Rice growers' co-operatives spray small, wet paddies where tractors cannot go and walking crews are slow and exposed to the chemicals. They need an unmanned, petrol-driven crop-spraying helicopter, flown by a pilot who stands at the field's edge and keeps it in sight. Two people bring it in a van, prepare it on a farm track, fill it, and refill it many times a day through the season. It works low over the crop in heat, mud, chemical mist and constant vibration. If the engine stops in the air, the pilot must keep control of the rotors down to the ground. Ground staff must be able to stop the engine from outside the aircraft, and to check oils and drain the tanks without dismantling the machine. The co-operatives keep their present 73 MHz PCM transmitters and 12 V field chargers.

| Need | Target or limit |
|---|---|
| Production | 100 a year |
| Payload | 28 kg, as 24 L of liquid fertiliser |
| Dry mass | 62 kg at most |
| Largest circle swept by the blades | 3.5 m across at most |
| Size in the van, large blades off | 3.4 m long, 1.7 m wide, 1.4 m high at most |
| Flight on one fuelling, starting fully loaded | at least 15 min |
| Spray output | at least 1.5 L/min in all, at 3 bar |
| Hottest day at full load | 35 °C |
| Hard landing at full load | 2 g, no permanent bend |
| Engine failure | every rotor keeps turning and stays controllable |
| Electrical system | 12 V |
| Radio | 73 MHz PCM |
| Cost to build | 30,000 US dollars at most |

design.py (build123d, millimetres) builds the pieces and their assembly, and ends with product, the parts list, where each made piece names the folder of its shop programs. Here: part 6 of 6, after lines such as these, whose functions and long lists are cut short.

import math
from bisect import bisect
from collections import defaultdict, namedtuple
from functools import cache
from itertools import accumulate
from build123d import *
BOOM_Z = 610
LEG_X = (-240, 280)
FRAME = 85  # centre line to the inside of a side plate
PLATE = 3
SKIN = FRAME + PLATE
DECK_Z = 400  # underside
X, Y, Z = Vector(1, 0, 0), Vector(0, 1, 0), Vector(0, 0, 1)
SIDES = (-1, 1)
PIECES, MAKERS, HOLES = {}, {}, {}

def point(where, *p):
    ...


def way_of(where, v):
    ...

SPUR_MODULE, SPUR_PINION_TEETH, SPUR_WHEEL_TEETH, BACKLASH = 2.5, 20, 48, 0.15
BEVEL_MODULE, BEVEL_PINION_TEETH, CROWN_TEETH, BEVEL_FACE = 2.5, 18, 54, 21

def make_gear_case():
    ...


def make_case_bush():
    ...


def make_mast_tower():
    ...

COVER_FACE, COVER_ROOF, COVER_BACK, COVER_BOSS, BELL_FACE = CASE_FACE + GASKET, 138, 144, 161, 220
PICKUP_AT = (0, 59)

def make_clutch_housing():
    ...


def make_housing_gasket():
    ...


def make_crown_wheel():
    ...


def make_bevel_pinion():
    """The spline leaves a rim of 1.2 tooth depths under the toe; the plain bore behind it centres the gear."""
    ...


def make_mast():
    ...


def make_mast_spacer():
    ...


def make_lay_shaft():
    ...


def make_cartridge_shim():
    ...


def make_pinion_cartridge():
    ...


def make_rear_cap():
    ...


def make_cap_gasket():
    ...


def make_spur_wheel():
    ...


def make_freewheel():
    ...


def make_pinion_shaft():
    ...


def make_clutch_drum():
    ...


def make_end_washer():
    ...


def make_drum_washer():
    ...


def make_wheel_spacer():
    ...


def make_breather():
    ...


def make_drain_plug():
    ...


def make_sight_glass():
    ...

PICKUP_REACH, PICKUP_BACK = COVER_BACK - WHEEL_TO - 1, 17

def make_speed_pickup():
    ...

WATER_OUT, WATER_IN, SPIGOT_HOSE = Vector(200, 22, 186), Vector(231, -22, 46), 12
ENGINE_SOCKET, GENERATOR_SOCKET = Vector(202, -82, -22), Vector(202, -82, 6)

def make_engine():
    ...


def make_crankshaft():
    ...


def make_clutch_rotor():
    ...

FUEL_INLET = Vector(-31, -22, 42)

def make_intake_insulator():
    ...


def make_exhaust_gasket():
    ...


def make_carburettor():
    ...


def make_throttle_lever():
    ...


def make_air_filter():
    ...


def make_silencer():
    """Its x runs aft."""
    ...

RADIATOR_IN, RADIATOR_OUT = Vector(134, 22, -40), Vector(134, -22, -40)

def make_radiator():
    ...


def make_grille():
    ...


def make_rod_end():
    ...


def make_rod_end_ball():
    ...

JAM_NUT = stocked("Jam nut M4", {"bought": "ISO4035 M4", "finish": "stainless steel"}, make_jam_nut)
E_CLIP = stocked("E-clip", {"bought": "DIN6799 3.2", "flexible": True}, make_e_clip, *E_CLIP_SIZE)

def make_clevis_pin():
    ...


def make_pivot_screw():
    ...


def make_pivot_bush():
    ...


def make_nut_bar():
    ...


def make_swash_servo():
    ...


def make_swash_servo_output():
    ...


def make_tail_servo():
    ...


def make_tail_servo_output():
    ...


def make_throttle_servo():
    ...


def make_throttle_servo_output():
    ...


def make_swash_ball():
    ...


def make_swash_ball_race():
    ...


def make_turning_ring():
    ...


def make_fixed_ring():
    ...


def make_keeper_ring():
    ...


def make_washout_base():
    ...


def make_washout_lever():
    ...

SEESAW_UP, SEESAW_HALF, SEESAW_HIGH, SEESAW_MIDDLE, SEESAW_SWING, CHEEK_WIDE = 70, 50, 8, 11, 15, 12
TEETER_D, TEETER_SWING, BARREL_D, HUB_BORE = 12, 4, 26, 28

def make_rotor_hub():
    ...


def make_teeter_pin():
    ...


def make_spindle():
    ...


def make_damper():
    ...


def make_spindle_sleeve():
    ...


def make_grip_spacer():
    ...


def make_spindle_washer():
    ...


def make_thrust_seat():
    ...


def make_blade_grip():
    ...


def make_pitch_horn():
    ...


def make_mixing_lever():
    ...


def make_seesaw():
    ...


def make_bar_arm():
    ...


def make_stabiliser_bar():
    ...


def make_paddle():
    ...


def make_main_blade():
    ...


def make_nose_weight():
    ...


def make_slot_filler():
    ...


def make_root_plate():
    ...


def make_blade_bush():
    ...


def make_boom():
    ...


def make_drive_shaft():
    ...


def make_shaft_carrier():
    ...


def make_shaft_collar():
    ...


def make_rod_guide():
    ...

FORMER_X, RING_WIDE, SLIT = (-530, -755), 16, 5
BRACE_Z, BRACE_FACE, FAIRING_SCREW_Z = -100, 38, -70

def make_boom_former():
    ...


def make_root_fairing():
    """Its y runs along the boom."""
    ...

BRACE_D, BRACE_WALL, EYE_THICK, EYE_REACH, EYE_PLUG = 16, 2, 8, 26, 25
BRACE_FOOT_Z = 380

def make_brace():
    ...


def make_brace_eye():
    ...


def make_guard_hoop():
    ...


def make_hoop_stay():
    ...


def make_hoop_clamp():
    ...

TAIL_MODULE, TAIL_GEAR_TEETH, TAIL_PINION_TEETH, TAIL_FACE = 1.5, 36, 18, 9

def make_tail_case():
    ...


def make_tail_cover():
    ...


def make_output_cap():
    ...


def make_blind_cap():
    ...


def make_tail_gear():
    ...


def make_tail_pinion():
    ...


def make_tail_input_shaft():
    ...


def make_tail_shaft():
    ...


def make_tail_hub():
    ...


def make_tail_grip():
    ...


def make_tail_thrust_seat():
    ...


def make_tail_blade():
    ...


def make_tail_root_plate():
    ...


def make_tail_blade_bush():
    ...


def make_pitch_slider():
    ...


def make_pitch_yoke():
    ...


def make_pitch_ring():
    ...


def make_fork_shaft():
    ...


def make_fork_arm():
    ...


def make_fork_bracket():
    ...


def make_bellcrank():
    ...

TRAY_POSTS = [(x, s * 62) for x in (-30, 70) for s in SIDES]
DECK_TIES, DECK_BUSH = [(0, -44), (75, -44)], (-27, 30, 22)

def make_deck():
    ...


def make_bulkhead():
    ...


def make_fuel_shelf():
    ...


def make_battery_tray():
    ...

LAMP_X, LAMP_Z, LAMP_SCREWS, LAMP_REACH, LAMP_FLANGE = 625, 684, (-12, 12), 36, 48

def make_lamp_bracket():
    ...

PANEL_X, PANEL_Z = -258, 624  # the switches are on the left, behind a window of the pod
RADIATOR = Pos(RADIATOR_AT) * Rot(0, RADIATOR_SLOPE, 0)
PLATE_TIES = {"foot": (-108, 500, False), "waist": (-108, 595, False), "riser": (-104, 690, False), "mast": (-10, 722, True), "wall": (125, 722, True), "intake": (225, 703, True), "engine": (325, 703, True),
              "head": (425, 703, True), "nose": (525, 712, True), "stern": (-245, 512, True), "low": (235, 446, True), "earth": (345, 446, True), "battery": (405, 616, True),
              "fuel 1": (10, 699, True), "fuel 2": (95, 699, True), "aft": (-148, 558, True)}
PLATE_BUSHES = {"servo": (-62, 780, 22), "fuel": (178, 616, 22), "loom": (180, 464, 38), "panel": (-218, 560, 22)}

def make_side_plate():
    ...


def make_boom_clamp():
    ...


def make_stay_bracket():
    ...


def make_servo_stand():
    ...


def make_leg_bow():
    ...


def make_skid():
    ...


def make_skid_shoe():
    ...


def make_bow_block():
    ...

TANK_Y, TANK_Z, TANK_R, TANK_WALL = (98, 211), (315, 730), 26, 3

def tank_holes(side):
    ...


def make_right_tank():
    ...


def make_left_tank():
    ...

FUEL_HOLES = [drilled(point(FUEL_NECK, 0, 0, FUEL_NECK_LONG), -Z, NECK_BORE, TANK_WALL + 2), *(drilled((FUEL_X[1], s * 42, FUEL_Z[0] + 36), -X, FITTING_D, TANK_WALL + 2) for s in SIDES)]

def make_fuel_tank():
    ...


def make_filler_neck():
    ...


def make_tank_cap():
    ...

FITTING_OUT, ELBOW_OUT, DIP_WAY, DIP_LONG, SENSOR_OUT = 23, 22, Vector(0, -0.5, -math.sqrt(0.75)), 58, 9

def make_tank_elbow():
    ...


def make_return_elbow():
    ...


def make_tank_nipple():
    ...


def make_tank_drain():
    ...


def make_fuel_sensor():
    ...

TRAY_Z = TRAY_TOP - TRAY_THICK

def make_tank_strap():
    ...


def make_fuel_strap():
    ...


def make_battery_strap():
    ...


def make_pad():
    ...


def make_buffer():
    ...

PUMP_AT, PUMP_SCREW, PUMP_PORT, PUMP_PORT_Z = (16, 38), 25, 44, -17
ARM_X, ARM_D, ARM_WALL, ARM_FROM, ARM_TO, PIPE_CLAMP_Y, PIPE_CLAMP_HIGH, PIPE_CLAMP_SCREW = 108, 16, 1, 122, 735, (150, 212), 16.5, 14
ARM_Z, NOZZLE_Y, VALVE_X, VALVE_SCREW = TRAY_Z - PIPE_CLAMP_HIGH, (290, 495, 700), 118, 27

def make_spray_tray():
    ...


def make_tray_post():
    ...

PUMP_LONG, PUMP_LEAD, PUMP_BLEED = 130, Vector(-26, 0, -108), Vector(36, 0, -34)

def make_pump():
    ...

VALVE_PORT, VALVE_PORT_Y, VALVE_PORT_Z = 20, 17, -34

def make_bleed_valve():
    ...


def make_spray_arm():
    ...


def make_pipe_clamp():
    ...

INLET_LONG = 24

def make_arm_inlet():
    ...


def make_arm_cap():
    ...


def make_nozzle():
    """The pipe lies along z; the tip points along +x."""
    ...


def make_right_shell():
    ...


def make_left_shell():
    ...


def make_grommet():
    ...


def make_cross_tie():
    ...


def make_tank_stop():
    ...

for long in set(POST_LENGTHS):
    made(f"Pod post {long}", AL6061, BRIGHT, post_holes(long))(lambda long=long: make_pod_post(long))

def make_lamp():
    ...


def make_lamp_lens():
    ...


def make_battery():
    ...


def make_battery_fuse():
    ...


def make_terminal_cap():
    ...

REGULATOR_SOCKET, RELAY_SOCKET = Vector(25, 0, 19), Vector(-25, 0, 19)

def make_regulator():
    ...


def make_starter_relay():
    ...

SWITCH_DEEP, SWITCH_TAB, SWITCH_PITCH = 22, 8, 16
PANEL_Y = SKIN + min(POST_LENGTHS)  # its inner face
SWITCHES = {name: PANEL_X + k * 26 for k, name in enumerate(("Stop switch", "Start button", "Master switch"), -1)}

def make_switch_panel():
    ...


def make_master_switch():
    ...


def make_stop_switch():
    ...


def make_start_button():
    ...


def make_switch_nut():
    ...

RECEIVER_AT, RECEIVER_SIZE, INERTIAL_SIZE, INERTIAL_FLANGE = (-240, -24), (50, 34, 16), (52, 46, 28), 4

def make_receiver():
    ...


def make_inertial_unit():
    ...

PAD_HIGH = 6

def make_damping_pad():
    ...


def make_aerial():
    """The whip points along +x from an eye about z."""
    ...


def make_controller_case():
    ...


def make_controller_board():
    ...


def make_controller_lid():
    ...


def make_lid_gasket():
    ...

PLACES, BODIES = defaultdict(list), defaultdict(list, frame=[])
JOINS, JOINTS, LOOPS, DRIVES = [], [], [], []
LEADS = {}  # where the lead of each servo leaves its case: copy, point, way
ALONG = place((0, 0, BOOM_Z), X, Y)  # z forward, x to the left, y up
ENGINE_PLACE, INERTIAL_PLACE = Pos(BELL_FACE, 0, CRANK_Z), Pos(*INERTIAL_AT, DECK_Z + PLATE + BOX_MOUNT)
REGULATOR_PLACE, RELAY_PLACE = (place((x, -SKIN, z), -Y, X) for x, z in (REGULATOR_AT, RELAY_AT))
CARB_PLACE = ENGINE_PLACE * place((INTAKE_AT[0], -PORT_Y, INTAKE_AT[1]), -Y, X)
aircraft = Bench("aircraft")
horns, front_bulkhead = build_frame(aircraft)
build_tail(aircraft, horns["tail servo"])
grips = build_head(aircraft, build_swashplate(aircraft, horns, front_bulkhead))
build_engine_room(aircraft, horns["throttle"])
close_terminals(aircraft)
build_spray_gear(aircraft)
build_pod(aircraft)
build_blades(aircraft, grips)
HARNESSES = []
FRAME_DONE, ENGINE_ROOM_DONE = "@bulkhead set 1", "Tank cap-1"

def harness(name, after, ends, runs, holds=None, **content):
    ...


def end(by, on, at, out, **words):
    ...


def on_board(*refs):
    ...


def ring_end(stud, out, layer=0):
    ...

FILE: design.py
def tab(switch, side):
    return end("spade 6.3", f"{switch}-1", (SWITCHES[switch], PANEL_Y - SWITCH_DEEP, PANEL_Z + side * SWITCH_PITCH / 2), -Y)


def plate_ties(side, names, bundle=6, outside=False):
    y = side * (SKIN + bundle / 2 if outside else FRAME - bundle / 2)
    return {name: {"tie": f"Side plate-{1 + (side > 0)}", "at": [PLATE_TIES[name][0], y, PLATE_TIES[name][1]], "along": list(X if PLATE_TIES[name][2] else Z)} for name in names}


def through_bush(name, side, reach=12):
    x, z, _ = PLATE_BUSHES[name]
    return [[x, side * (FRAME - reach), z], [x, side * (SKIN + reach), z]]


def breakout(at, along):
    return {"at": list(at), "along": list(along)}


def sleeved(*via):
    return {"via": list(via), "cover": "braid"}


def servo_wires(ref, name, skip=0):
    return [[net, f"{ref}.{pin + skip}", f"{name}.{pin}", f"AWG22 {colour} silicone", amps] for pin, (net, colour, amps) in enumerate(((f"{name.upper()}_PULSE", "white", 0.01), (f"{name.upper()}_12V", "red", 0.8), ("GND", "black", 0.8)), 1)]


def servo_ends(*names):
    return {name: end("lead", *LEADS[f"{name} servo"]) for name in names}


def inline(side, out, mate):
    """One half of the plug pair behind which a side plate comes off with its servo."""
    return end("JST SM 3", f"Side plate-{1 + (side > 0)}", (-73, side * (FRAME - 4), 742), out, row=X, mates=mate)


def hose(name, after, kind, d, start, finish, *run, holds=None, plugged=None):
    later = {"after": plugged} if plugged else {}
    harness(name, after, {"a": end("fitting", *start, **later), "b": end("fitting", *finish, **later)}, [["a", *run, "b"]], holds, cables=[{"kind": kind, "d": d, "from": "a", "to": "b"}])


SWITCH_TABS = {f"{switch.split()[0].lower()} {way}": tab(switch, side) for switch in SWITCHES for way, side in (("in", 1), ("out", -1))}
harness("Right loom", FRAME_DONE,
        {**on_board("J1", "J5", "J10", "J11"), **servo_ends("throttle"), "right": inline(-1, -Z, "Right servo lead.plug"), **SWITCH_TABS,
         "lamp": end("Deutsch 2", "Lamp-1", (LAMP_X, 0, LAMP_Z), -X, row=Y, after="@lamp bracket set"),
         "feed": ring_end("fused", -X), "ground": ring_end("earth", -Z), "coil": end("Deutsch 2", "Starter relay-1", point(RELAY_PLACE, RELAY_SOCKET), -X, row=Z),
         "ignition": end("Deutsch 4", "Engine-1", point(ENGINE_PLACE, ENGINE_SOCKET), -Y, row=X)},
        [["J5", 100, "foot"], ["J11", 85, "root"], ["J10", 70, "root"], ["J1", 52, "root"], ["root", 85, [-90, -66, 478], "foot"],
         sleeved("foot", 100, "waist", 100, "riser"), ["riser", 55, [-90, -81, 708], "right"], sleeved("riser", 115, [-70, -78, 712], "mast", 140, "wall", 110, "intake", 105, "engine"),
         ["engine", 100, [352, -74, 690], [352, -66, 655], "throttle"], sleeved("engine", 105, "head", 108, [455, -80, 716], [490, -80, 718], "nose", 125, [562, -45, 702], "lamp"),
         sleeved("root", 195, [-95, -10, 520], [-115, 55, 550], "aft", 135, [-190, 68, 560], *through_bush("panel", 1, 6), "panel"), *(["panel", length, name] for name, length in zip(SWITCH_TABS, (90, 80, 75, 60, 63, 49))),
         sleeved("root", 105, "deck 1", 80, "deck 2", 230, [150, -48, 432], *through_bush("loom", -1), "low"),
         ["low", 135, [256, -120, 470], [236, -122, 520], "relay"], ["relay", 35, "coil"], ["relay", 75, "feed"], sleeved("low", 115, "earth"), ["earth", 80, [380, -102, 460], "ground"], ["earth", 150, [400, -112, 452], [422, -135, 480], "ignition"]],
        {**plate_ties(-1, ("foot", "waist", "riser", "mast", "wall", "intake", "engine", "head", "nose")), **plate_ties(-1, ("low", "earth"), 9, True), **plate_ties(1, ("aft",), 9),
         **{f"deck {k}": {"tie": "Deck-1", "at": [x, y, DECK_Z + PLATE + 5], "along": list(X)} for k, (x, y) in enumerate(DECK_TIES, 1)},
         "root": breakout((-52, -42, 484), X), "panel": breakout((PANEL_X + 26, 108, PANEL_Z - 36), (-1, 0, 2)), "relay": breakout((222, -118, 540), Z)},
        wires=[["FUSED", "feed.1", "master in.1", "AWG12 red silicone", 12], ["+12V", "master out.1", "J1.2", "AWG12 red silicone", 12], ["GND", "ground.1", "J1.1", "AWG12 black silicone", 12],
               ["IGNITION_12V", "J10.1", "stop in.1", "AWG22 orange silicone", 1.5], ["IGNITION", "stop out.1", "ignition.1", "AWG22 orange silicone", 1.5], ["IGNITION_RETURN", "J10.2", "ignition.2", "AWG22 brown silicone", 1.5],
               ["COOLANT", "J10.3", "ignition.3", "AWG22 green silicone", 0.01], ["GND", "J10.4", "ignition.4", "AWG22 black silicone", 0.01],
               ["RELAY_12V", "J10.5", "coil.1", "AWG22 red silicone", 0.4], ["RELAY_RETURN", "J10.6", "coil.2", "AWG22 blue silicone", 0.4],
               ["LAMP_12V", "J10.7", "lamp.1", "AWG22 red silicone", 0.85], ["LAMP_RETURN", "J10.8", "lamp.2", "AWG22 grey silicone", 0.85],
               ["START", "J11.1", "start in.1", "AWG22 yellow silicone", 0.01], ["GND", "J11.2", "start out.1", "AWG22 black silicone", 0.01],
               *servo_wires("J5", "right"), *servo_wires("J5", "throttle", 3)])

harness("Left loom", FRAME_DONE,
        {**on_board("J4", "J9", "J12"), **servo_ends("front"), "left": inline(1, -Z, "Left servo lead.plug"), "pickup": end("lead", "Speed pickup-1", point(ALONG, *PICKUP_AT, COVER_BACK + PICKUP_BACK), X),
         "fuel": end("lead", "Fuel sensor-1", FUEL_HOLES[2].at + X * SENSOR_OUT, X, after=ENGINE_ROOM_DONE)},
        [["J4", 100, "foot"], ["J9", 85, "foot"], ["J12", 92, [-134, 38, 462], "foot"], sleeved("foot", 100, "waist", 100, "riser"), ["riser", 55, "left"],
         sleeved("riser", 120, [-70, 78, 712], "mast", 140, "wall"), ["riser", 115, [-84, 74, 716], [-70, 56, 712], "fuel"], ["wall", 105, [156, 76, 740], [140, 70, 768], "front"], ["wall", 105, "intake", 140, [228, 55, 690], [200, 10, 670], "pickup"]],
        plate_ties(1, ("foot", "waist", "riser", "mast", "wall", "intake")),
        wires=[*servo_wires("J4", "front"), *servo_wires("J4", "left", 3),
               *([net, f"J9.{pin}", f"pickup.{pin}", f"AWG24 {colour} PTFE", 0.01] for pin, (net, colour) in enumerate((("PICKUP_5V", "brown"), ("GND", "black"), ("PICKUP", "blue")), 1)),
               ["FUEL", "J12.1", "fuel.1", "AWG24 yellow PTFE", 0.01], ["GND", "J12.2", "fuel.2", "AWG24 black PTFE", 0.01]])

for s, name in zip(SIDES, ("right", "left")):
    harness(f"{name.title()} servo lead", FRAME_DONE, {**servo_ends(name), "plug": inline(s, Z, f"{name.title()} loom.{name}")},
            [{"via": ["plug", 130, *through_bush("servo", s), [-48, s * 124, 775], name], "cover": "twisted"}], wires=servo_wires("plug", name))

harness("Tail servo lead", FRAME_DONE, {**on_board("J6"), **servo_ends("tail")}, [{"via": ["tail", 100, [-288, 55, 525], "stern", 145, [-190, 55, 490], "J6"], "cover": "twisted"}],
        plate_ties(1, ("stern",), 4), wires=servo_wires("J6", "tail"))

RECEIVER_FOOT = Vector(*RECEIVER_AT, DECK_Z + PLATE + PAD_HIGH)
harness("Receiver lead", FRAME_DONE, {**on_board("J7"), "unit": end("lead", "Receiver-1", RECEIVER_FOOT + Vector(14, 0, RECEIVER_SIZE[2]), Z, row=X)}, [{"via": ["J7", 80, "unit"], "cover": "twisted"}],
        wires=[[net, f"J7.{pin}", f"unit.{pin}", f"AWG24 {colour} silicone", 0.04] for pin, (net, colour) in enumerate((("RADIO_5V", "red"), ("GND", "black"), ("RADIO", "white")), 1)])
harness("Inertial lead", FRAME_DONE, {**on_board("J8"), "unit": end("lead", "Inertial unit-1", point(INERTIAL_PLACE, 0, 12, INERTIAL_SIZE[2]), Z, row=X)}, [{"via": ["J8", 125, "unit"], "cover": "twisted"}],
        wires=[[net, f"J8.{pin}", f"unit.{pin}", f"AWG24 {colour} silicone", 0.1] for pin, (net, colour) in enumerate((("IMU_5V", "red"), ("GND", "black"), ("IMU_TX", "yellow"), ("IMU_RX", "white")), 1)])

BRACE_WAY = (Vector(FORMER_X[1], 0, BOOM_Z + BRACE_Z) - Vector(LEG_X[0], 0, BRACE_FOOT_Z)).normalized()
harness("Aerial lead", ENGINE_ROOM_DONE,
        {"whip": end("lead", "Aerial-1", point(PLACES["Aerial"][0], -9, 0, EYE_THICK / 2), way_of(PLACES["Aerial"][0], -X)), "unit": end("SMA", "Receiver-1", RECEIVER_FOOT + Vector(-RECEIVER_SIZE[0] / 2, 0, 8), -X)},
        [["whip", 145, [-490, 58, 500], [-470, 50, 460], "tie 1", 70, "tie 2", 115, [-318, 5, 416], "unit"]],
        {f"tie {k}": {"tie": "Brace-2", "at": list(Vector(LEG_X[0], BRACE_FACE + EYE_THICK / 2, BRACE_FOOT_Z + BRACE_D / 2 + 1.8) + BRACE_WAY * along), "along": list(BRACE_WAY)} for k, along in ((1, 190), (2, 125))},
        cables=[{"kind": "RG174 coax", "d": 2.8, "from": "whip", "to": "unit", "amps": 0.01}])

DTP = {"amps": 25, "mm2": 4}  # the contacts of the larger Deutsch series
harness("Charging loom", FRAME_DONE,
        {"regulator": end("Deutsch 4", "Regulator-1", point(REGULATOR_PLACE, REGULATOR_SOCKET), X, row=Z, **DTP), "generator": end("Deutsch 2", "Engine-1", point(ENGINE_PLACE, GENERATOR_SOCKET), -Y, row=X, **DTP),
         "charge": ring_end("fused", (1, 0, -0.3), 1), "ground": ring_end("earth", (-1, 0, 1), 1)},
        [["regulator", 33, "fork"], ["fork", 105, [395, -142, 520], "generator"], ["fork", 80, [352, -138, 512], "charge"], ["fork", 72, [352, -126, 520], [362, -116, 532], "ground"]], {"fork": breakout((362, -122, 494), (1, -1, 0))},
        wires=[["AC1", "generator.1", "regulator.1", "AWG12 yellow silicone", 15], ["AC2", "generator.2", "regulator.2", "AWG12 yellow silicone", 15],
               ["FUSED", "regulator.3", "charge.1", "AWG12 red silicone", 15], ["GND", "regulator.4", "ground.1", "AWG12 black silicone", 15]])
harness("Battery cable", ENGINE_ROOM_DONE, {"post": ring_end("plus", -X), "relay": ring_end("relay in", Z)}, [["post", 108, "battery", 165, [350, -78, 610], [325, -105, 604], [295, -120, 590], "relay"]],
        plate_ties(-1, ("battery",)), wires=[["BATTERY", "post.1", "relay.1", "10 mm2 red", 12]])
harness("Starter cable", FRAME_DONE, {"relay": ring_end("relay out", X), "starter": ring_end("starter", -X)}, [["relay", 60, "starter"]], wires=[["STARTER", "relay.1", "starter.1", "10 mm2 red", 1]])  # the current is the mean of a start and a flight
harness("Earth cable", ENGINE_ROOM_DONE, {"post": ring_end("minus", -X), "block": ring_end("battery earth", Z)}, [["post", 155, [465, 52, 655], "block"]], wires=[["GND", "post.1", "block.1", "10 mm2 black", 12]])

PUMPS = {"R": Pos(PUMP_AT[0], -PUMP_AT[1], TRAY_Z), "L": Pos(*PUMP_AT, TRAY_Z)}
harness("Pump loom", "@spray gear", {**on_board("J2", "J3"), **{name: end("lead", f"Pump-{k}", point(where, PUMP_LEAD), -X) for k, (name, where) in enumerate(PUMPS.items(), 1)}},
        [["J2", 65, "fork"], ["J3", 60, "fork"], sleeved("fork", 95, [*DECK_BUSH[:2], DECK_Z], "tie", 120, [-42, 8, TRAY_Z + 6], "under"), ["under", 110, [-46, -25, 220], "R"], ["under", 110, [-46, 25, 220], "L"]],
        {"fork": breakout((*DECK_BUSH[:2], DECK_Z + 42), -Z), "under": breakout((-42, 0, TRAY_Z - 40), -Z),
         "tie": {"tie": "Tray post-2", "at": [TRAY_POSTS[1][0], TRAY_POSTS[1][1] - 11, TRAY_Z + 50], "along": list(-Z)}},
        wires=[[f"PUMP_{name}_{net}", f"{ref}.{pin}", f"{name}.{pin}", f"AWG22 {colour} silicone", 2.5] for ref, name in (("J2", "R"), ("J3", "L")) for pin, (net, colour) in enumerate((("12V", "red"), ("RETURN", "blue")), 1)])

hose("Fuel hose", FRAME_DONE, "NBR fuel hose 8x5", 8, ("Tank nipple-1", FUEL_HOLES[1].at + X * FITTING_OUT, X), ("Carburettor-1", point(CARB_PLACE, FUEL_INLET), -X),
     125, "fuel 1", 88, "fuel 2", 235, [150, -56, 682], [174, -52, 640], *through_bush("fuel", -1, 4), holds=plate_ties(-1, ("fuel 1", "fuel 2"), 8), plugged=ENGINE_ROOM_DONE)
hose("Hot coolant hose", ENGINE_ROOM_DONE, "EPDM hose 17x12", 17, ("Engine-1", point(ENGINE_PLACE, WATER_OUT), X), ("Radiator-1", point(RADIATOR, RADIATOR_IN), -X), 98)
hose("Cold coolant hose", ENGINE_ROOM_DONE, "EPDM hose 17x12", 17, ("Radiator-1", point(RADIATOR, RADIATOR_OUT), -X), ("Engine-1", point(ENGINE_PLACE, WATER_IN), Z), 186, [471, WATER_IN.Y, 694])
for k, (s, where, name) in enumerate(zip(SIDES, PUMPS.values(), ("Right", "Left")), 1):
    tanks_done, pump, (_, outlet, inlet, _) = "Tank strap-4", f"Pump-{k}", tank_holes(s)
    valve = lambda way: ("Bleed valve-1", (VALVE_X + way * VALVE_PORT, s * VALVE_PORT_Y, TRAY_Z + VALVE_PORT_Z), X * way)
    hose(f"{name} suction hose", tanks_done, "PVC hose 10x6", 10, (f"Tank elbow-{k}", outlet.at + Vector(0, -s * ELBOW_OUT, -FITTING_OUT), -Y * s), (pump, point(where, -PUMP_PORT, 0, PUMP_PORT_Z), -X), 155)
    hose(f"{name} pressure hose", tanks_done, "PVC hose 10x6", 10, (pump, point(where, PUMP_PORT, 0, PUMP_PORT_Z), X), (f"Arm inlet-{k}", (ARM_X, s * (ARM_FROM - INLET_LONG), ARM_Z), -Y * s), 88)
    hose(f"{name} bleed hose", tanks_done, "PU hose 6x4", 6, (pump, point(where, PUMP_BLEED), X), valve(-1), 53)
    hose(f"{name} return hose", tanks_done, "PU hose 6x4", 6, valve(1), (f"Return elbow-{k}", inlet.at + Vector(FITTING_OUT, -s * ELBOW_OUT, 0), -Y * s), 165, [172, s * 30, 305])

if __name__ == "__main__":
    assembly = Compound(children=[
        *[where * make_deck() for where in PLACES["Deck"]],  # Deck

        *[where * MAKERS["Clinch nut M5"]() for where in PLACES["Clinch nut M5"]],  # Clinch nut M5
        *[where * MAKERS["Mount 25x30"]() for where in PLACES["Mount 25x30"]],  # Mount 25x30
        *[where * MAKERS["Screw M8x12"]() for where in PLACES["Screw M8x12"]],  # Screw M8x12
        *[where * MAKERS["Mount 14x15"]() for where in PLACES["Mount 14x15"]],  # Mount 14x15
        *[where * MAKERS["Screw M4x8"]() for where in PLACES["Screw M4x8"]],  # Screw M4x8
        *[where * make_tray_post() for where in PLACES["Tray post"]],  # Tray post
        *[where * MAKERS["Screw M6x16"]() for where in PLACES["Screw M6x16"]],  # Screw M6x16
        *[where * MAKERS["Wire bush 22"]() for where in PLACES["Wire bush 22"]],  # Wire bush 22
        *[where * make_servo_stand() for where in PLACES["Servo stand"]],  # Servo stand
        *[where * MAKERS["Screw M5x16"]() for where in PLACES["Screw M5x16"]],  # Screw M5x16
        *[where * MAKERS["Lock nut M5"]() for where in PLACES["Lock nut M5"]],  # Lock nut M5
        *[where * make_damping_pad() for where in PLACES["Damping pad"]],  # Damping pad
        *[where * make_receiver() for where in PLACES["Receiver"]],  # Receiver
        *[where * make_inertial_unit() for where in PLACES["Inertial unit"]],  # Inertial unit
        *[where * make_controller_case() for where in PLACES["Controller case"]],  # Controller case
        *[where * make_controller_board() for where in PLACES["Controller board"]],  # Controller board
        *[where * MAKERS["Screw M3x8"]() for where in PLACES["Screw M3x8"]],  # Screw M3x8
        *[where * make_controller_lid() for where in PLACES["Controller lid"]],  # Controller lid
        *[where * make_lid_gasket() for where in PLACES["Lid gasket"]],  # Lid gasket
        *[where * MAKERS["Screw M4x25"]() for where in PLACES["Screw M4x25"]],  # Screw M4x25
        *[where * make_tail_servo() for where in PLACES["Tail servo"]],  # Tail servo
        *[where * make_tail_servo_output() for where in PLACES["Tail servo output"]],  # Tail servo output
        *[where * MAKERS["Screw M3x12"]() for where in PLACES["Screw M3x12"]],  # Screw M3x12
        *[where * MAKERS["Lock nut M3"]() for where in PLACES["Lock nut M3"]],  # Lock nut M3
        *[where * MAKERS["Horn 12"]() for where in PLACES["Horn 12"]],  # Horn 12
        *[where * MAKERS["Button screw M3x8"]() for where in PLACES["Button screw M3x8"]],  # Button screw M3x8
        *[where * make_skid() for where in PLACES["Skid"]],  # Skid
        *[where * make_skid_shoe() for where in PLACES["Skid shoe"]],  # Skid shoe
        *[where * MAKERS["Screw M5x40"]() for where in PLACES["Screw M5x40"]],  # Screw M5x40
        *[where * MAKERS["Tube plug 25"]() for where in PLACES["Tube plug 25"]],  # Tube plug 25
        *[where * make_leg_bow() for where in PLACES["Leg bow"]],  # Leg bow
        *[where * MAKERS["Button screw M6x20"]() for where in PLACES["Button screw M6x20"]],  # Button screw M6x20
        *[where * make_bow_block() for where in PLACES["Bow block"]],  # Bow block
        *[where * MAKERS["Screw M6x60"]() for where in PLACES["Screw M6x60"]],  # Screw M6x60
        *[where * MAKERS["Lock nut M6"]() for where in PLACES["Lock nut M6"]],  # Lock nut M6
        *[where * make_lay_shaft() for where in PLACES["Lay shaft"]],  # Lay shaft
        *[where * make_bevel_pinion() for where in PLACES["Bevel pinion"]],  # Bevel pinion
        *[where * MAKERS["Circlip 18"]() for where in PLACES["Circlip 18"]],  # Circlip 18
        *[where * MAKERS["Circlip 15"]() for where in PLACES["Circlip 15"]],  # Circlip 15
        *[where * MAKERS["Bearing 6205 inner"]() for where in PLACES["Bearing 6205 inner"]],  # Bearing 6205 inner
        *[where * MAKERS["Bearing 6205 outer"]() for where in PLACES["Bearing 6205 outer"]],  # Bearing 6205 outer
        *[where * make_pinion_cartridge() for where in PLACES["Pinion cartridge"]],  # Pinion cartridge
        *[where * make_cartridge_shim() for where in PLACES["Cartridge shim"]],  # Cartridge shim
        *[where * MAKERS["O-ring 59.5x1.5"]() for where in PLACES["O-ring 59.5x1.5"]],  # O-ring 59.5x1.5
        *[where * MAKERS["Seal 30x42"]() for where in PLACES["Seal 30x42"]],  # Seal 30x42
        *[where * make_gear_case() for where in PLACES["Gear case"]],  # Gear case
        *[where * make_drain_plug() for where in PLACES["Drain plug"]],  # Drain plug
        *[where * make_sight_glass() for where in PLACES["Sight glass"]],  # Sight glass
        *[where * make_case_bush() for where in PLACES["Case bush"]],  # Case bush
        *[where * MAKERS["Screw M5x14"]() for where in PLACES["Screw M5x14"]],  # Screw M5x14
        *[where * MAKERS["Bearing 6002 inner"]() for where in PLACES["Bearing 6002 inner"]],  # Bearing 6002 inner
        *[where * MAKERS["Bearing 6002 outer"]() for where in PLACES["Bearing 6002 outer"]],  # Bearing 6002 outer
        *[where * make_cap_gasket() for where in PLACES["Cap gasket"]],  # Cap gasket
        *[where * make_rear_cap() for where in PLACES["Rear cap"]],  # Rear cap
        *[where * MAKERS["Seal 15x26"]() for where in PLACES["Seal 15x26"]],  # Seal 15x26
        *[where * MAKERS["Screw M4x12"]() for where in PLACES["Screw M4x12"]],  # Screw M4x12
        *[where * make_wheel_spacer() for where in PLACES["Wheel spacer"]],  # Wheel spacer
        *[where * MAKERS["Key 8x14"]() for where in PLACES["Key 8x14"]],  # Key 8x14
        *[where * make_spur_wheel() for where in PLACES["Spur wheel"]],  # Spur wheel
        *[where * make_freewheel() for where in PLACES["Freewheel"]],  # Freewheel
        *[where * make_end_washer() for where in PLACES["End washer"]],  # End washer
        *[where * MAKERS["Button screw M8x20"]() for where in PLACES["Button screw M8x20"]],  # Button screw M8x20
        *[where * make_pinion_shaft() for where in PLACES["Pinion shaft"]],  # Pinion shaft
        *[where * MAKERS["Bearing 6903 inner"]() for where in PLACES["Bearing 6903 inner"]],  # Bearing 6903 inner
        *[where * MAKERS["Bearing 6903 outer"]() for where in PLACES["Bearing 6903 outer"]],  # Bearing 6903 outer
        *[where * MAKERS["Pin 5x12"]() for where in PLACES["Pin 5x12"]],  # Pin 5x12
        *[where * make_housing_gasket() for where in PLACES["Housing gasket"]],  # Housing gasket
        *[where * make_clutch_housing() for where in PLACES["Clutch housing"]],  # Clutch housing
        *[where * MAKERS["Bearing 6004 inner"]() for where in PLACES["Bearing 6004 inner"]],  # Bearing 6004 inner
        *[where * MAKERS["Bearing 6004 outer"]() for where in PLACES["Bearing 6004 outer"]],  # Bearing 6004 outer
        *[where * MAKERS["Seal 20x35"]() for where in PLACES["Seal 20x35"]],  # Seal 20x35
        *[where * make_breather() for where in PLACES["Breather"]],  # Breather
        *[where * make_speed_pickup() for where in PLACES["Speed pickup"]],  # Speed pickup
        *[where * MAKERS["Key 6x14"]() for where in PLACES["Key 6x14"]],  # Key 6x14
        *[where * make_clutch_drum() for where in PLACES["Clutch drum"]],  # Clutch drum
        *[where * make_drum_washer() for where in PLACES["Drum washer"]],  # Drum washer
        *[where * MAKERS["Button screw M6x16"]() for where in PLACES["Button screw M6x16"]],  # Button screw M6x16
        *[where * make_mast() for where in PLACES["Mast"]],  # Mast
        *[where * make_mast_spacer() for where in PLACES["Mast spacer"]],  # Mast spacer
        *[where * make_mast_tower() for where in PLACES["Mast tower"]],  # Mast tower
        *[where * MAKERS["Seal 25x52"]() for where in PLACES["Seal 25x52"]],  # Seal 25x52
        *[where * MAKERS["Shim 25x32x2"]() for where in PLACES["Shim 25x32x2"]],  # Shim 25x32x2
        *[where * MAKERS["Key 8x25"]() for where in PLACES["Key 8x25"]],  # Key 8x25
        *[where * make_crown_wheel() for where in PLACES["Crown wheel"]],  # Crown wheel
        *[where * MAKERS["Rotor screw M8x20"]() for where in PLACES["Rotor screw M8x20"]],  # Rotor screw M8x20
        *[where * MAKERS["O-ring 146.5x2"]() for where in PLACES["O-ring 146.5x2"]],  # O-ring 146.5x2
        *[where * MAKERS["Screw M6x20"]() for where in PLACES["Screw M6x20"]],  # Screw M6x20
        *[where * MAKERS["Coupling 15x14"]() for where in PLACES["Coupling 15x14"]],  # Coupling 15x14
        *[where * MAKERS["Screw M5x30"]() for where in PLACES["Screw M5x30"]],  # Screw M5x30
        *[where * make_engine() for where in PLACES["Engine"]],  # Engine
        *[where * make_crankshaft() for where in PLACES["Crankshaft"]],  # Crankshaft
        *[where * MAKERS["Key 5x18"]() for where in PLACES["Key 5x18"]],  # Key 5x18
        *[where * make_clutch_rotor() for where in PLACES["Clutch rotor"]],  # Clutch rotor
        *[where * MAKERS["Screw M8x25"]() for where in PLACES["Screw M8x25"]],  # Screw M8x25
        *[where * MAKERS["Screw M8x20"]() for where in PLACES["Screw M8x20"]],  # Screw M8x20
        *[where * make_side_plate() for where in PLACES["Side plate"]],  # Side plate
        *[where * MAKERS["Pod post 125"]() for where in PLACES["Pod post 125"]],  # Pod post 125
        *[where * MAKERS["Pod post 136"]() for where in PLACES["Pod post 136"]],  # Pod post 136
        *[where * MAKERS["Pod post 90"]() for where in PLACES["Pod post 90"]],  # Pod post 90
        *[where * make_tank_stop() for where in PLACES["Tank stop"]],  # Tank stop
        *[where * MAKERS["Button screw M5x12"]() for where in PLACES["Button screw M5x12"]],  # Button screw M5x12
        *[where * make_buffer() for where in PLACES["Buffer"]],  # Buffer
        *[where * MAKERS["Wire bush 38"]() for where in PLACES["Wire bush 38"]],  # Wire bush 38
        *[where * make_swash_servo() for where in PLACES["Swash servo"]],  # Swash servo
        *[where * make_swash_servo_output() for where in PLACES["Swash servo output"]],  # Swash servo output
        *[where * make_nut_bar() for where in PLACES["Nut bar"]],  # Nut bar
        *[where * MAKERS["Horn 32"]() for where in PLACES["Horn 32"]],  # Horn 32
        *[where * make_throttle_servo() for where in PLACES["Throttle servo"]],  # Throttle servo
        *[where * make_throttle_servo_output() for where in PLACES["Throttle servo output"]],  # Throttle servo output
        *[where * MAKERS["Horn 22"]() for where in PLACES["Horn 22"]],  # Horn 22
        *[where * make_regulator() for where in PLACES["Regulator"]],  # Regulator
        *[where * MAKERS["Screw M5x10"]() for where in PLACES["Screw M5x10"]],  # Screw M5x10
        *[where * make_starter_relay() for where in PLACES["Starter relay"]],  # Starter relay
        *[where * MAKERS["Screw M8x16"]() for where in PLACES["Screw M8x16"]],  # Screw M8x16
        *[where * make_switch_panel() for where in PLACES["Switch panel"]],  # Switch panel
        *[where * make_stop_switch() for where in PLACES["Stop switch"]],  # Stop switch
        *[where * make_switch_nut() for where in PLACES["Switch nut"]],  # Switch nut
        *[where * make_start_button() for where in PLACES["Start button"]],  # Start button
        *[where * make_master_switch() for where in PLACES["Master switch"]],  # Master switch
        *[where * make_bulkhead() for where in PLACES["Bulkhead"]],  # Bulkhead
        *[where * make_stay_bracket() for where in PLACES["Stay bracket"]],  # Stay bracket
        *[where * MAKERS["Lock nut M4"]() for where in PLACES["Lock nut M4"]],  # Lock nut M4
        *[where * make_boom() for where in PLACES["Boom"]],  # Boom
        *[where * make_boom_former() for where in PLACES["Boom former"]],  # Boom former
        *[where * make_hoop_clamp() for where in PLACES["Hoop clamp"]],  # Hoop clamp
        *[where * MAKERS["Screw M5x20"]() for where in PLACES["Screw M5x20"]],  # Screw M5x20
        *[where * make_tail_case() for where in PLACES["Tail case"]],  # Tail case
        *[where * MAKERS["Seal 12x22"]() for where in PLACES["Seal 12x22"]],  # Seal 12x22
        *[where * MAKERS["Bearing 6001 inner"]() for where in PLACES["Bearing 6001 inner"]],  # Bearing 6001 inner
        *[where * MAKERS["Bearing 6001 outer"]() for where in PLACES["Bearing 6001 outer"]],  # Bearing 6001 outer
        *[where * make_tail_input_shaft() for where in PLACES["Tail input shaft"]],  # Tail input shaft
        *[where * make_tail_gear() for where in PLACES["Tail gear"]],  # Tail gear
        *[where * MAKERS["Pin 4x20"]() for where in PLACES["Pin 4x20"]],  # Pin 4x20
        *[where * MAKERS["Shim 12x17x1"]() for where in PLACES["Shim 12x17x1"]],  # Shim 12x17x1
        *[where * MAKERS["Circlip 12"]() for where in PLACES["Circlip 12"]],  # Circlip 12
        *[where * make_tail_shaft() for where in PLACES["Tail shaft"]],  # Tail shaft
        *[where * make_tail_pinion() for where in PLACES["Tail pinion"]],  # Tail pinion
        *[where * MAKERS["Pin 3x16"]() for where in PLACES["Pin 3x16"]],  # Pin 3x16
        *[where * MAKERS["Shim 10x14x1"]() for where in PLACES["Shim 10x14x1"]],  # Shim 10x14x1
        *[where * MAKERS["Bearing 6900 inner"]() for where in PLACES["Bearing 6900 inner"]],  # Bearing 6900 inner
        *[where * MAKERS["Bearing 6900 outer"]() for where in PLACES["Bearing 6900 outer"]],  # Bearing 6900 outer
        *[where * make_blind_cap() for where in PLACES["Blind cap"]],  # Blind cap
        *[where * MAKERS["O-ring 29.5x1.5"]() for where in PLACES["O-ring 29.5x1.5"]],  # O-ring 29.5x1.5
        *[where * make_output_cap() for where in PLACES["Output cap"]],  # Output cap
        *[where * MAKERS["Seal 12x19"]() for where in PLACES["Seal 12x19"]],  # Seal 12x19
        *[where * MAKERS["Bearing 6901 inner"]() for where in PLACES["Bearing 6901 inner"]],  # Bearing 6901 inner
        *[where * MAKERS["Bearing 6901 outer"]() for where in PLACES["Bearing 6901 outer"]],  # Bearing 6901 outer
        *[where * MAKERS["Button screw M4x12"]() for where in PLACES["Button screw M4x12"]],  # Button screw M4x12
        *[where * make_tail_cover() for where in PLACES["Tail cover"]],  # Tail cover
        *[where * MAKERS["O-ring 57.5x1.5"]() for where in PLACES["O-ring 57.5x1.5"]],  # O-ring 57.5x1.5
        *[where * MAKERS["Coupling 12x14"]() for where in PLACES["Coupling 12x14"]],  # Coupling 12x14
        *[where * make_drive_shaft() for where in PLACES["Drive shaft"]],  # Drive shaft
        *[where * make_shaft_carrier() for where in PLACES["Shaft carrier"]],  # Shaft carrier
        *[where * make_shaft_collar() for where in PLACES["Shaft collar"]],  # Shaft collar
        *[where * MAKERS["Button screw M4x10"]() for where in PLACES["Button screw M4x10"]],  # Button screw M4x10
        *[where * make_rod_guide() for where in PLACES["Rod guide"]],  # Rod guide
        *[where * MAKERS["Button screw M4x16"]() for where in PLACES["Button screw M4x16"]],  # Button screw M4x16
        *[where * make_guard_hoop() for where in PLACES["Guard hoop"]],  # Guard hoop
        *[where * MAKERS["Tube plug 14"]() for where in PLACES["Tube plug 14"]],  # Tube plug 14
        *[where * make_hoop_stay() for where in PLACES["Hoop stay"]],  # Hoop stay
        *[where * MAKERS["Spacer 5x8"]() for where in PLACES["Spacer 5x8"]],  # Spacer 5x8
        *[where * MAKERS["Screw M5x45"]() for where in PLACES["Screw M5x45"]],  # Screw M5x45
        *[where * make_pitch_slider() for where in PLACES["Pitch slider"]],  # Pitch slider
        *[where * MAKERS["Bearing 6802 inner"]() for where in PLACES["Bearing 6802 inner"]],  # Bearing 6802 inner
        *[where * MAKERS["Bearing 6802 outer"]() for where in PLACES["Bearing 6802 outer"]],  # Bearing 6802 outer
        *[where * make_pitch_ring() for where in PLACES["Pitch ring"]],  # Pitch ring
        *[where * MAKERS["Washer M3"]() for where in PLACES["Washer M3"]],  # Washer M3
        *[where * MAKERS["Button screw M3x6"]() for where in PLACES["Button screw M3x6"]],  # Button screw M3x6
        *[where * make_pitch_yoke() for where in PLACES["Pitch yoke"]],  # Pitch yoke
        *[where * make_fork_bracket() for where in PLACES["Fork bracket"]],  # Fork bracket
        *[where * MAKERS["Plain bush 8"]() for where in PLACES["Plain bush 8"]],  # Plain bush 8
        *[where * make_fork_shaft() for where in PLACES["Fork shaft"]],  # Fork shaft
        *[where * make_fork_arm() for where in PLACES["Fork arm"]],  # Fork arm
        *[where * make_bellcrank() for where in PLACES["Bellcrank"]],  # Bellcrank
        *[where * make_pivot_screw() for where in PLACES["Pivot screw"]],  # Pivot screw
        *[where * make_tail_hub() for where in PLACES["Tail hub"]],  # Tail hub
        *[where * make_tail_grip() for where in PLACES["Tail grip"]],  # Tail grip
        *[where * MAKERS["Bearing 688 inner"]() for where in PLACES["Bearing 688 inner"]],  # Bearing 688 inner
        *[where * MAKERS["Bearing 688 outer"]() for where in PLACES["Bearing 688 outer"]],  # Bearing 688 outer
        *[where * make_tail_thrust_seat() for where in PLACES["Tail thrust seat"]],  # Tail thrust seat
        *[where * MAKERS["Thrust bearing F8-16M shaft washer"]() for where in PLACES["Thrust bearing F8-16M shaft washer"]],  # Thrust bearing F8-16M shaft washer
        *[where * MAKERS["Thrust bearing F8-16M housing washer"]() for where in PLACES["Thrust bearing F8-16M housing washer"]],  # Thrust bearing F8-16M housing washer
        *[where * MAKERS["Shim 4x14x2"]() for where in PLACES["Shim 4x14x2"]],  # Shim 4x14x2
        *[where * MAKERS["Rotor screw M4x10"]() for where in PLACES["Rotor screw M4x10"]],  # Rotor screw M4x10
        *[where * MAKERS["Shim 4x18x2"]() for where in PLACES["Shim 4x18x2"]],  # Shim 4x18x2
        *[where * MAKERS["Button screw M4x8"]() for where in PLACES["Button screw M4x8"]],  # Button screw M4x8
        *[where * MAKERS["Clevis 4x8"]() for where in PLACES["Clevis 4x8"]],  # Clevis 4x8
        *[where * MAKERS["Stud M4x21"]() for where in PLACES["Stud M4x21"]],  # Stud M4x21
        *[where * MAKERS["Jam nut M4"]() for where in PLACES["Jam nut M4"]],  # Jam nut M4
        *[where * make_rod_end() for where in PLACES["Rod end"]],  # Rod end
        *[where * make_rod_end_ball() for where in PLACES["Rod end ball"]],  # Rod end ball
        *[where * make_clevis_pin() for where in PLACES["Clevis pin"]],  # Clevis pin
        *[where * MAKERS["E-clip"]() for where in PLACES["E-clip"]],  # E-clip
        *[where * MAKERS["Screw M4x20"]() for where in PLACES["Screw M4x20"]],  # Screw M4x20
        *[where * make_tail_blade() for where in PLACES["Tail blade"]],  # Tail blade
        *[where * make_tail_root_plate() for where in PLACES["Tail root plate"]],  # Tail root plate
        *[where * make_tail_blade_bush() for where in PLACES["Tail blade bush"]],  # Tail blade bush
        *[where * MAKERS["Fitted bolt M5x33"]() for where in PLACES["Fitted bolt M5x33"]],  # Fitted bolt M5x33
        *[where * MAKERS["Washer M5"]() for where in PLACES["Washer M5"]],  # Washer M5
        *[where * make_boom_clamp() for where in PLACES["Boom clamp"]],  # Boom clamp
        *[where * MAKERS["Screw M6x50"]() for where in PLACES["Screw M6x50"]],  # Screw M6x50
        *[where * MAKERS["Tail pitch rod"]() for where in PLACES["Tail pitch rod"]],  # Tail pitch rod
        *[where * make_brace() for where in PLACES["Brace"]],  # Brace
        *[where * make_brace_eye() for where in PLACES["Brace eye"]],  # Brace eye
        *[where * MAKERS["Pin 4x16"]() for where in PLACES["Pin 4x16"]],  # Pin 4x16
        *[where * MAKERS["Screw M6x55"]() for where in PLACES["Screw M6x55"]],  # Screw M6x55
        *[where * MAKERS["Screw M6x100"]() for where in PLACES["Screw M6x100"]],  # Screw M6x100
        *[where * MAKERS["Spacer 6x16"]() for where in PLACES["Spacer 6x16"]],  # Spacer 6x16
        *[where * make_aerial() for where in PLACES["Aerial"]],  # Aerial
        *[where * MAKERS["Screw M6x110"]() for where in PLACES["Screw M6x110"]],  # Screw M6x110
        *[where * make_root_fairing() for where in PLACES["Root fairing"]],  # Root fairing
        *[where * make_fixed_ring() for where in PLACES["Fixed ring"]],  # Fixed ring
        *[where * MAKERS["Bearing 6811 inner"]() for where in PLACES["Bearing 6811 inner"]],  # Bearing 6811 inner
        *[where * MAKERS["Bearing 6811 outer"]() for where in PLACES["Bearing 6811 outer"]],  # Bearing 6811 outer
        *[where * make_keeper_ring() for where in PLACES["Keeper ring"]],  # Keeper ring
        *[where * make_turning_ring() for where in PLACES["Turning ring"]],  # Turning ring
        *[where * MAKERS["Circlip 55"]() for where in PLACES["Circlip 55"]],  # Circlip 55
        *[where * make_swash_ball() for where in PLACES["Swash ball"]],  # Swash ball
        *[where * make_swash_ball_race() for where in PLACES["Swash ball race"]],  # Swash ball race
        *[where * MAKERS["Servo rod"]() for where in PLACES["Servo rod"]],  # Servo rod
        *[where * make_washout_base() for where in PLACES["Washout base"]],  # Washout base
        *[where * make_washout_lever() for where in PLACES["Washout lever"]],  # Washout lever
        *[where * make_pivot_bush() for where in PLACES["Pivot bush"]],  # Pivot bush
        *[where * MAKERS["Clevis 4x16"]() for where in PLACES["Clevis 4x16"]],  # Clevis 4x16
        *[where * MAKERS["Stud M4x27"]() for where in PLACES["Stud M4x27"]],  # Stud M4x27
        *[where * make_rotor_hub() for where in PLACES["Rotor hub"]],  # Rotor hub
        *[where * MAKERS["Pin 4x50"]() for where in PLACES["Pin 4x50"]],  # Pin 4x50
        *[where * make_seesaw() for where in PLACES["Seesaw"]],  # Seesaw
        *[where * MAKERS["Plain bush 12"]() for where in PLACES["Plain bush 12"]],  # Plain bush 12
        *[where * make_spindle() for where in PLACES["Spindle"]],  # Spindle
        *[where * make_teeter_pin() for where in PLACES["Teeter pin"]],  # Teeter pin
        *[where * make_damper() for where in PLACES["Damper"]],  # Damper
        *[where * make_spindle_sleeve() for where in PLACES["Spindle sleeve"]],  # Spindle sleeve
        *[where * make_blade_grip() for where in PLACES["Blade grip"]],  # Blade grip
        *[where * MAKERS["Bearing 6904 inner"]() for where in PLACES["Bearing 6904 inner"]],  # Bearing 6904 inner
        *[where * MAKERS["Bearing 6904 outer"]() for where in PLACES["Bearing 6904 outer"]],  # Bearing 6904 outer
        *[where * make_grip_spacer() for where in PLACES["Grip spacer"]],  # Grip spacer
        *[where * make_thrust_seat() for where in PLACES["Thrust seat"]],  # Thrust seat
        *[where * make_pitch_horn() for where in PLACES["Pitch horn"]],  # Pitch horn
        *[where * make_mixing_lever() for where in PLACES["Mixing lever"]],  # Mixing lever
        *[where * MAKERS["Thrust bearing 81104 shaft washer"]() for where in PLACES["Thrust bearing 81104 shaft washer"]],  # Thrust bearing 81104 shaft washer
        *[where * MAKERS["Thrust bearing 81104 housing washer"]() for where in PLACES["Thrust bearing 81104 housing washer"]],  # Thrust bearing 81104 housing washer
        *[where * make_spindle_washer() for where in PLACES["Spindle washer"]],  # Spindle washer
        *[where * MAKERS["O-ring 34.5x1.5"]() for where in PLACES["O-ring 34.5x1.5"]],  # O-ring 34.5x1.5
        *[where * MAKERS["Fitted bolt M8x58"]() for where in PLACES["Fitted bolt M8x58"]],  # Fitted bolt M8x58
        *[where * MAKERS["Washer M8"]() for where in PLACES["Washer M8"]],  # Washer M8
        *[where * MAKERS["Lock nut M8"]() for where in PLACES["Lock nut M8"]],  # Lock nut M8
        *[where * make_stabiliser_bar() for where in PLACES["Stabiliser bar"]],  # Stabiliser bar
        *[where * make_bar_arm() for where in PLACES["Bar arm"]],  # Bar arm
        *[where * MAKERS["Set screw M4x8"]() for where in PLACES["Set screw M4x8"]],  # Set screw M4x8
        *[where * make_paddle() for where in PLACES["Paddle"]],  # Paddle
        *[where * MAKERS["Pin 2x12"]() for where in PLACES["Pin 2x12"]],  # Pin 2x12
        *[where * MAKERS["Washer M6"]() for where in PLACES["Washer M6"]],  # Washer M6
        *[where * MAKERS["Paddle rod"]() for where in PLACES["Paddle rod"]],  # Paddle rod
        *[where * MAKERS["Pitch rod"]() for where in PLACES["Pitch rod"]],  # Pitch rod
        *[where * MAKERS["Seesaw rod"]() for where in PLACES["Seesaw rod"]],  # Seesaw rod
        *[where * make_intake_insulator() for where in PLACES["Intake insulator"]],  # Intake insulator
        *[where * make_carburettor() for where in PLACES["Carburettor"]],  # Carburettor
        *[where * make_throttle_lever() for where in PLACES["Throttle lever"]],  # Throttle lever
        *[where * MAKERS["Screw M6x25"]() for where in PLACES["Screw M6x25"]],  # Screw M6x25
        *[where * make_air_filter() for where in PLACES["Air filter"]],  # Air filter
        *[where * MAKERS["Throttle rod"]() for where in PLACES["Throttle rod"]],  # Throttle rod
        *[where * make_exhaust_gasket() for where in PLACES["Exhaust gasket"]],  # Exhaust gasket
        *[where * make_silencer() for where in PLACES["Silencer"]],  # Silencer
        *[where * make_battery_tray() for where in PLACES["Battery tray"]],  # Battery tray
        *[where * make_pad() for where in PLACES["Pad"]],  # Pad
        *[where * MAKERS["Spacer 5x16"]() for where in PLACES["Spacer 5x16"]],  # Spacer 5x16
        *[where * MAKERS["Screw M5x25"]() for where in PLACES["Screw M5x25"]],  # Screw M5x25
        *[where * make_radiator() for where in PLACES["Radiator"]],  # Radiator
        *[where * MAKERS["Shim 5x15x4"]() for where in PLACES["Shim 5x15x4"]],  # Shim 5x15x4
        *[where * make_grille() for where in PLACES["Grille"]],  # Grille
        *[where * make_battery() for where in PLACES["Battery"]],  # Battery
        *[where * make_battery_fuse() for where in PLACES["Battery fuse"]],  # Battery fuse
        *[where * make_terminal_cap() for where in PLACES["Terminal cap"]],  # Terminal cap
        *[where * make_battery_strap() for where in PLACES["Battery strap"]],  # Battery strap
        *[where * MAKERS["Screw M5x8"]() for where in PLACES["Screw M5x8"]],  # Screw M5x8
        *[where * make_lamp_bracket() for where in PLACES["Lamp bracket"]],  # Lamp bracket
        *[where * make_lamp() for where in PLACES["Lamp"]],  # Lamp
        *[where * make_lamp_lens() for where in PLACES["Lamp lens"]],  # Lamp lens
        *[where * make_fuel_shelf() for where in PLACES["Fuel shelf"]],  # Fuel shelf
        *[where * make_cross_tie() for where in PLACES["Cross tie"]],  # Cross tie
        *[where * MAKERS["Screw M5x12"]() for where in PLACES["Screw M5x12"]],  # Screw M5x12
        *[where * make_fuel_tank() for where in PLACES["Fuel tank"]],  # Fuel tank
        *[where * make_tank_nipple() for where in PLACES["Tank nipple"]],  # Tank nipple
        *[where * make_filler_neck() for where in PLACES["Filler neck"]],  # Filler neck
        *[where * make_fuel_sensor() for where in PLACES["Fuel sensor"]],  # Fuel sensor
        *[where * make_fuel_strap() for where in PLACES["Fuel strap"]],  # Fuel strap
        *[where * make_tank_cap() for where in PLACES["Tank cap"]],  # Tank cap
        *[where * make_spray_tray() for where in PLACES["Spray tray"]],  # Spray tray
        *[where * MAKERS["Clinch nut M4"]() for where in PLACES["Clinch nut M4"]],  # Clinch nut M4
        *[where * make_pump() for where in PLACES["Pump"]],  # Pump
        *[where * make_bleed_valve() for where in PLACES["Bleed valve"]],  # Bleed valve
        *[where * make_spray_arm() for where in PLACES["Spray arm"]],  # Spray arm
        *[where * make_nozzle() for where in PLACES["Nozzle"]],  # Nozzle
        *[where * make_arm_cap() for where in PLACES["Arm cap"]],  # Arm cap
        *[where * make_arm_inlet() for where in PLACES["Arm inlet"]],  # Arm inlet
        *[where * make_pipe_clamp() for where in PLACES["Pipe clamp"]],  # Pipe clamp
        *[where * make_right_tank() for where in PLACES["Right tank"]],  # Right tank
        *[where * make_tank_elbow() for where in PLACES["Tank elbow"]],  # Tank elbow
        *[where * make_return_elbow() for where in PLACES["Return elbow"]],  # Return elbow
        *[where * make_tank_drain() for where in PLACES["Tank drain"]],  # Tank drain
        *[where * make_tank_strap() for where in PLACES["Tank strap"]],  # Tank strap
        *[where * make_left_tank() for where in PLACES["Left tank"]],  # Left tank
        *[where * make_right_shell() for where in PLACES["Right shell"]],  # Right shell
        *[where * make_grommet() for where in PLACES["Grommet"]],  # Grommet
        *[where * MAKERS["Button screw M5x14"]() for where in PLACES["Button screw M5x14"]],  # Button screw M5x14
        *[where * make_left_shell() for where in PLACES["Left shell"]],  # Left shell
        *[where * make_main_blade() for where in PLACES["Main blade"]],  # Main blade
        *[where * make_nose_weight() for where in PLACES["Nose weight"]],  # Nose weight
        *[where * make_slot_filler() for where in PLACES["Slot filler"]],  # Slot filler
        *[where * make_root_plate() for where in PLACES["Root plate"]],  # Root plate
        *[where * make_blade_bush() for where in PLACES["Blade bush"]],  # Blade bush
        *[where * MAKERS["Fitted bolt M12x72"]() for where in PLACES["Fitted bolt M12x72"]],  # Fitted bolt M12x72
        *[where * MAKERS["Washer M12"]() for where in PLACES["Washer M12"]],  # Washer M12
        *[where * MAKERS["Lock nut M12"]() for where in PLACES["Lock nut M12"]],  # Lock nut M12
    ])

    ROTOR_RPM, ENGINE_KW, SPRAY_BAR = 900, 15.4, 3
    PAYLOAD = 28  # both tanks full: 24 L of liquid fertiliser, the densest that it sprays
    BEVEL_RATIO, SPUR_RATIO = CROWN_TEETH / BEVEL_PINION_TEETH, SPUR_WHEEL_TEETH / SPUR_PINION_TEETH
    ROTOR_TORQUE = round(ENGINE_KW * 9549 / ROTOR_RPM)
    CONTROLS = ("main rotor", "throttle servo", "front servo", "left servo", "right servo", "tail servo")
    FLIGHT = [(180, 10, -12, 12, -12, -12), (360, 32, 18, -18, 18, 18), (540, 24, -10, -10, 10, 8), (720, 28, 6, 6, 18, -16), (900, 0, 0, 0, 0, 0)]

    product = {
        "name": "Unmanned crop-spraying helicopter",
        "yearly": 100,
        "pieces": {name: PIECES[name] for name in PLACES},
        "bodies": BODIES,
        "joins": JOINS,
        "joints": JOINTS,
        "loops": LOOPS,
        "couples": [
            {"follows": "lay shaft", "drive": "main rotor", "ratio": BEVEL_RATIO, "between": ["Bevel pinion-1", "Crown wheel-1"]},
            {"follows": "clutch drum", "drive": "lay shaft", "ratio": SPUR_RATIO, "between": ["Pinion shaft-1", "Spur wheel-1"]},
            # Speed presses the shoes on the drum from inside, so both turn one way; at idle they let go and the drum stands
            {"follows": "crankshaft", "drive": "clutch drum", "ratio": 1, "friction": True, "between": ["Clutch rotor-1", "Clutch drum-1"]},
            {"follows": "tail rotor", "drive": "lay shaft", "ratio": TAIL_GEAR_TEETH / TAIL_PINION_TEETH, "between": ["Tail pinion-1", "Tail gear-1"]},
        ],
        "stops": [{"joint": name, "at": s * swing, "between": [piece, "Rotor hub-1"]} for name, swing, piece in (("seesaw", SEESAW_SWING, "Seesaw-1"), ("teeter", TEETER_SWING, "Spindle-1")) for s in SIDES],
        "bends": [[f"Damper-{k}", f"{piece}-{n}"] for k in (1, 2) for piece, n in (("Spindle", 1), ("Spindle sleeve", k))],
        "drives": [{"joint": "main rotor", "by": ["Engine-1", "Crankshaft-1"], "rated": ROTOR_TORQUE, "peak": ROTOR_TORQUE + 12, "speed": 6 * ROTOR_RPM}, *DRIVES],
        "tools": [{"on": "Spray tray-1", "at": [0, 0, TANK_Z[0]], "payload_kg": PAYLOAD}],
        "carries": [{"on": ["Right tank-1", "Left tank-1"], "newtons": round(PAYLOAD * 9.81)}],
        "balances": True,  # it flies
        "order": aircraft.steps,
        "harnesses": HARNESSES,
        "show": [{"move": dict(zip(CONTROLS, values)), "seconds": 1.2, "steady": True} for values in FLIGHT],
        "spec": {
            "grams": 62000,
            "volts": 12,
            "flows": [{"of": "water", "bar": SPRAY_BAR, "in": [ARM_X, s * (ARM_FROM - INLET_LONG + 2), ARM_Z], "out": [ARM_X, s * y, ARM_Z - 60], "bore": 3} for s in SIDES for y in NOZZLE_Y],
            "loads": [{"joint": "main rotor", "newton_metres": ROTOR_TORQUE}, *({"in": f"Spray arm-{k}", "bar": SPRAY_BAR} for k in (1, 2))],
        },
    }
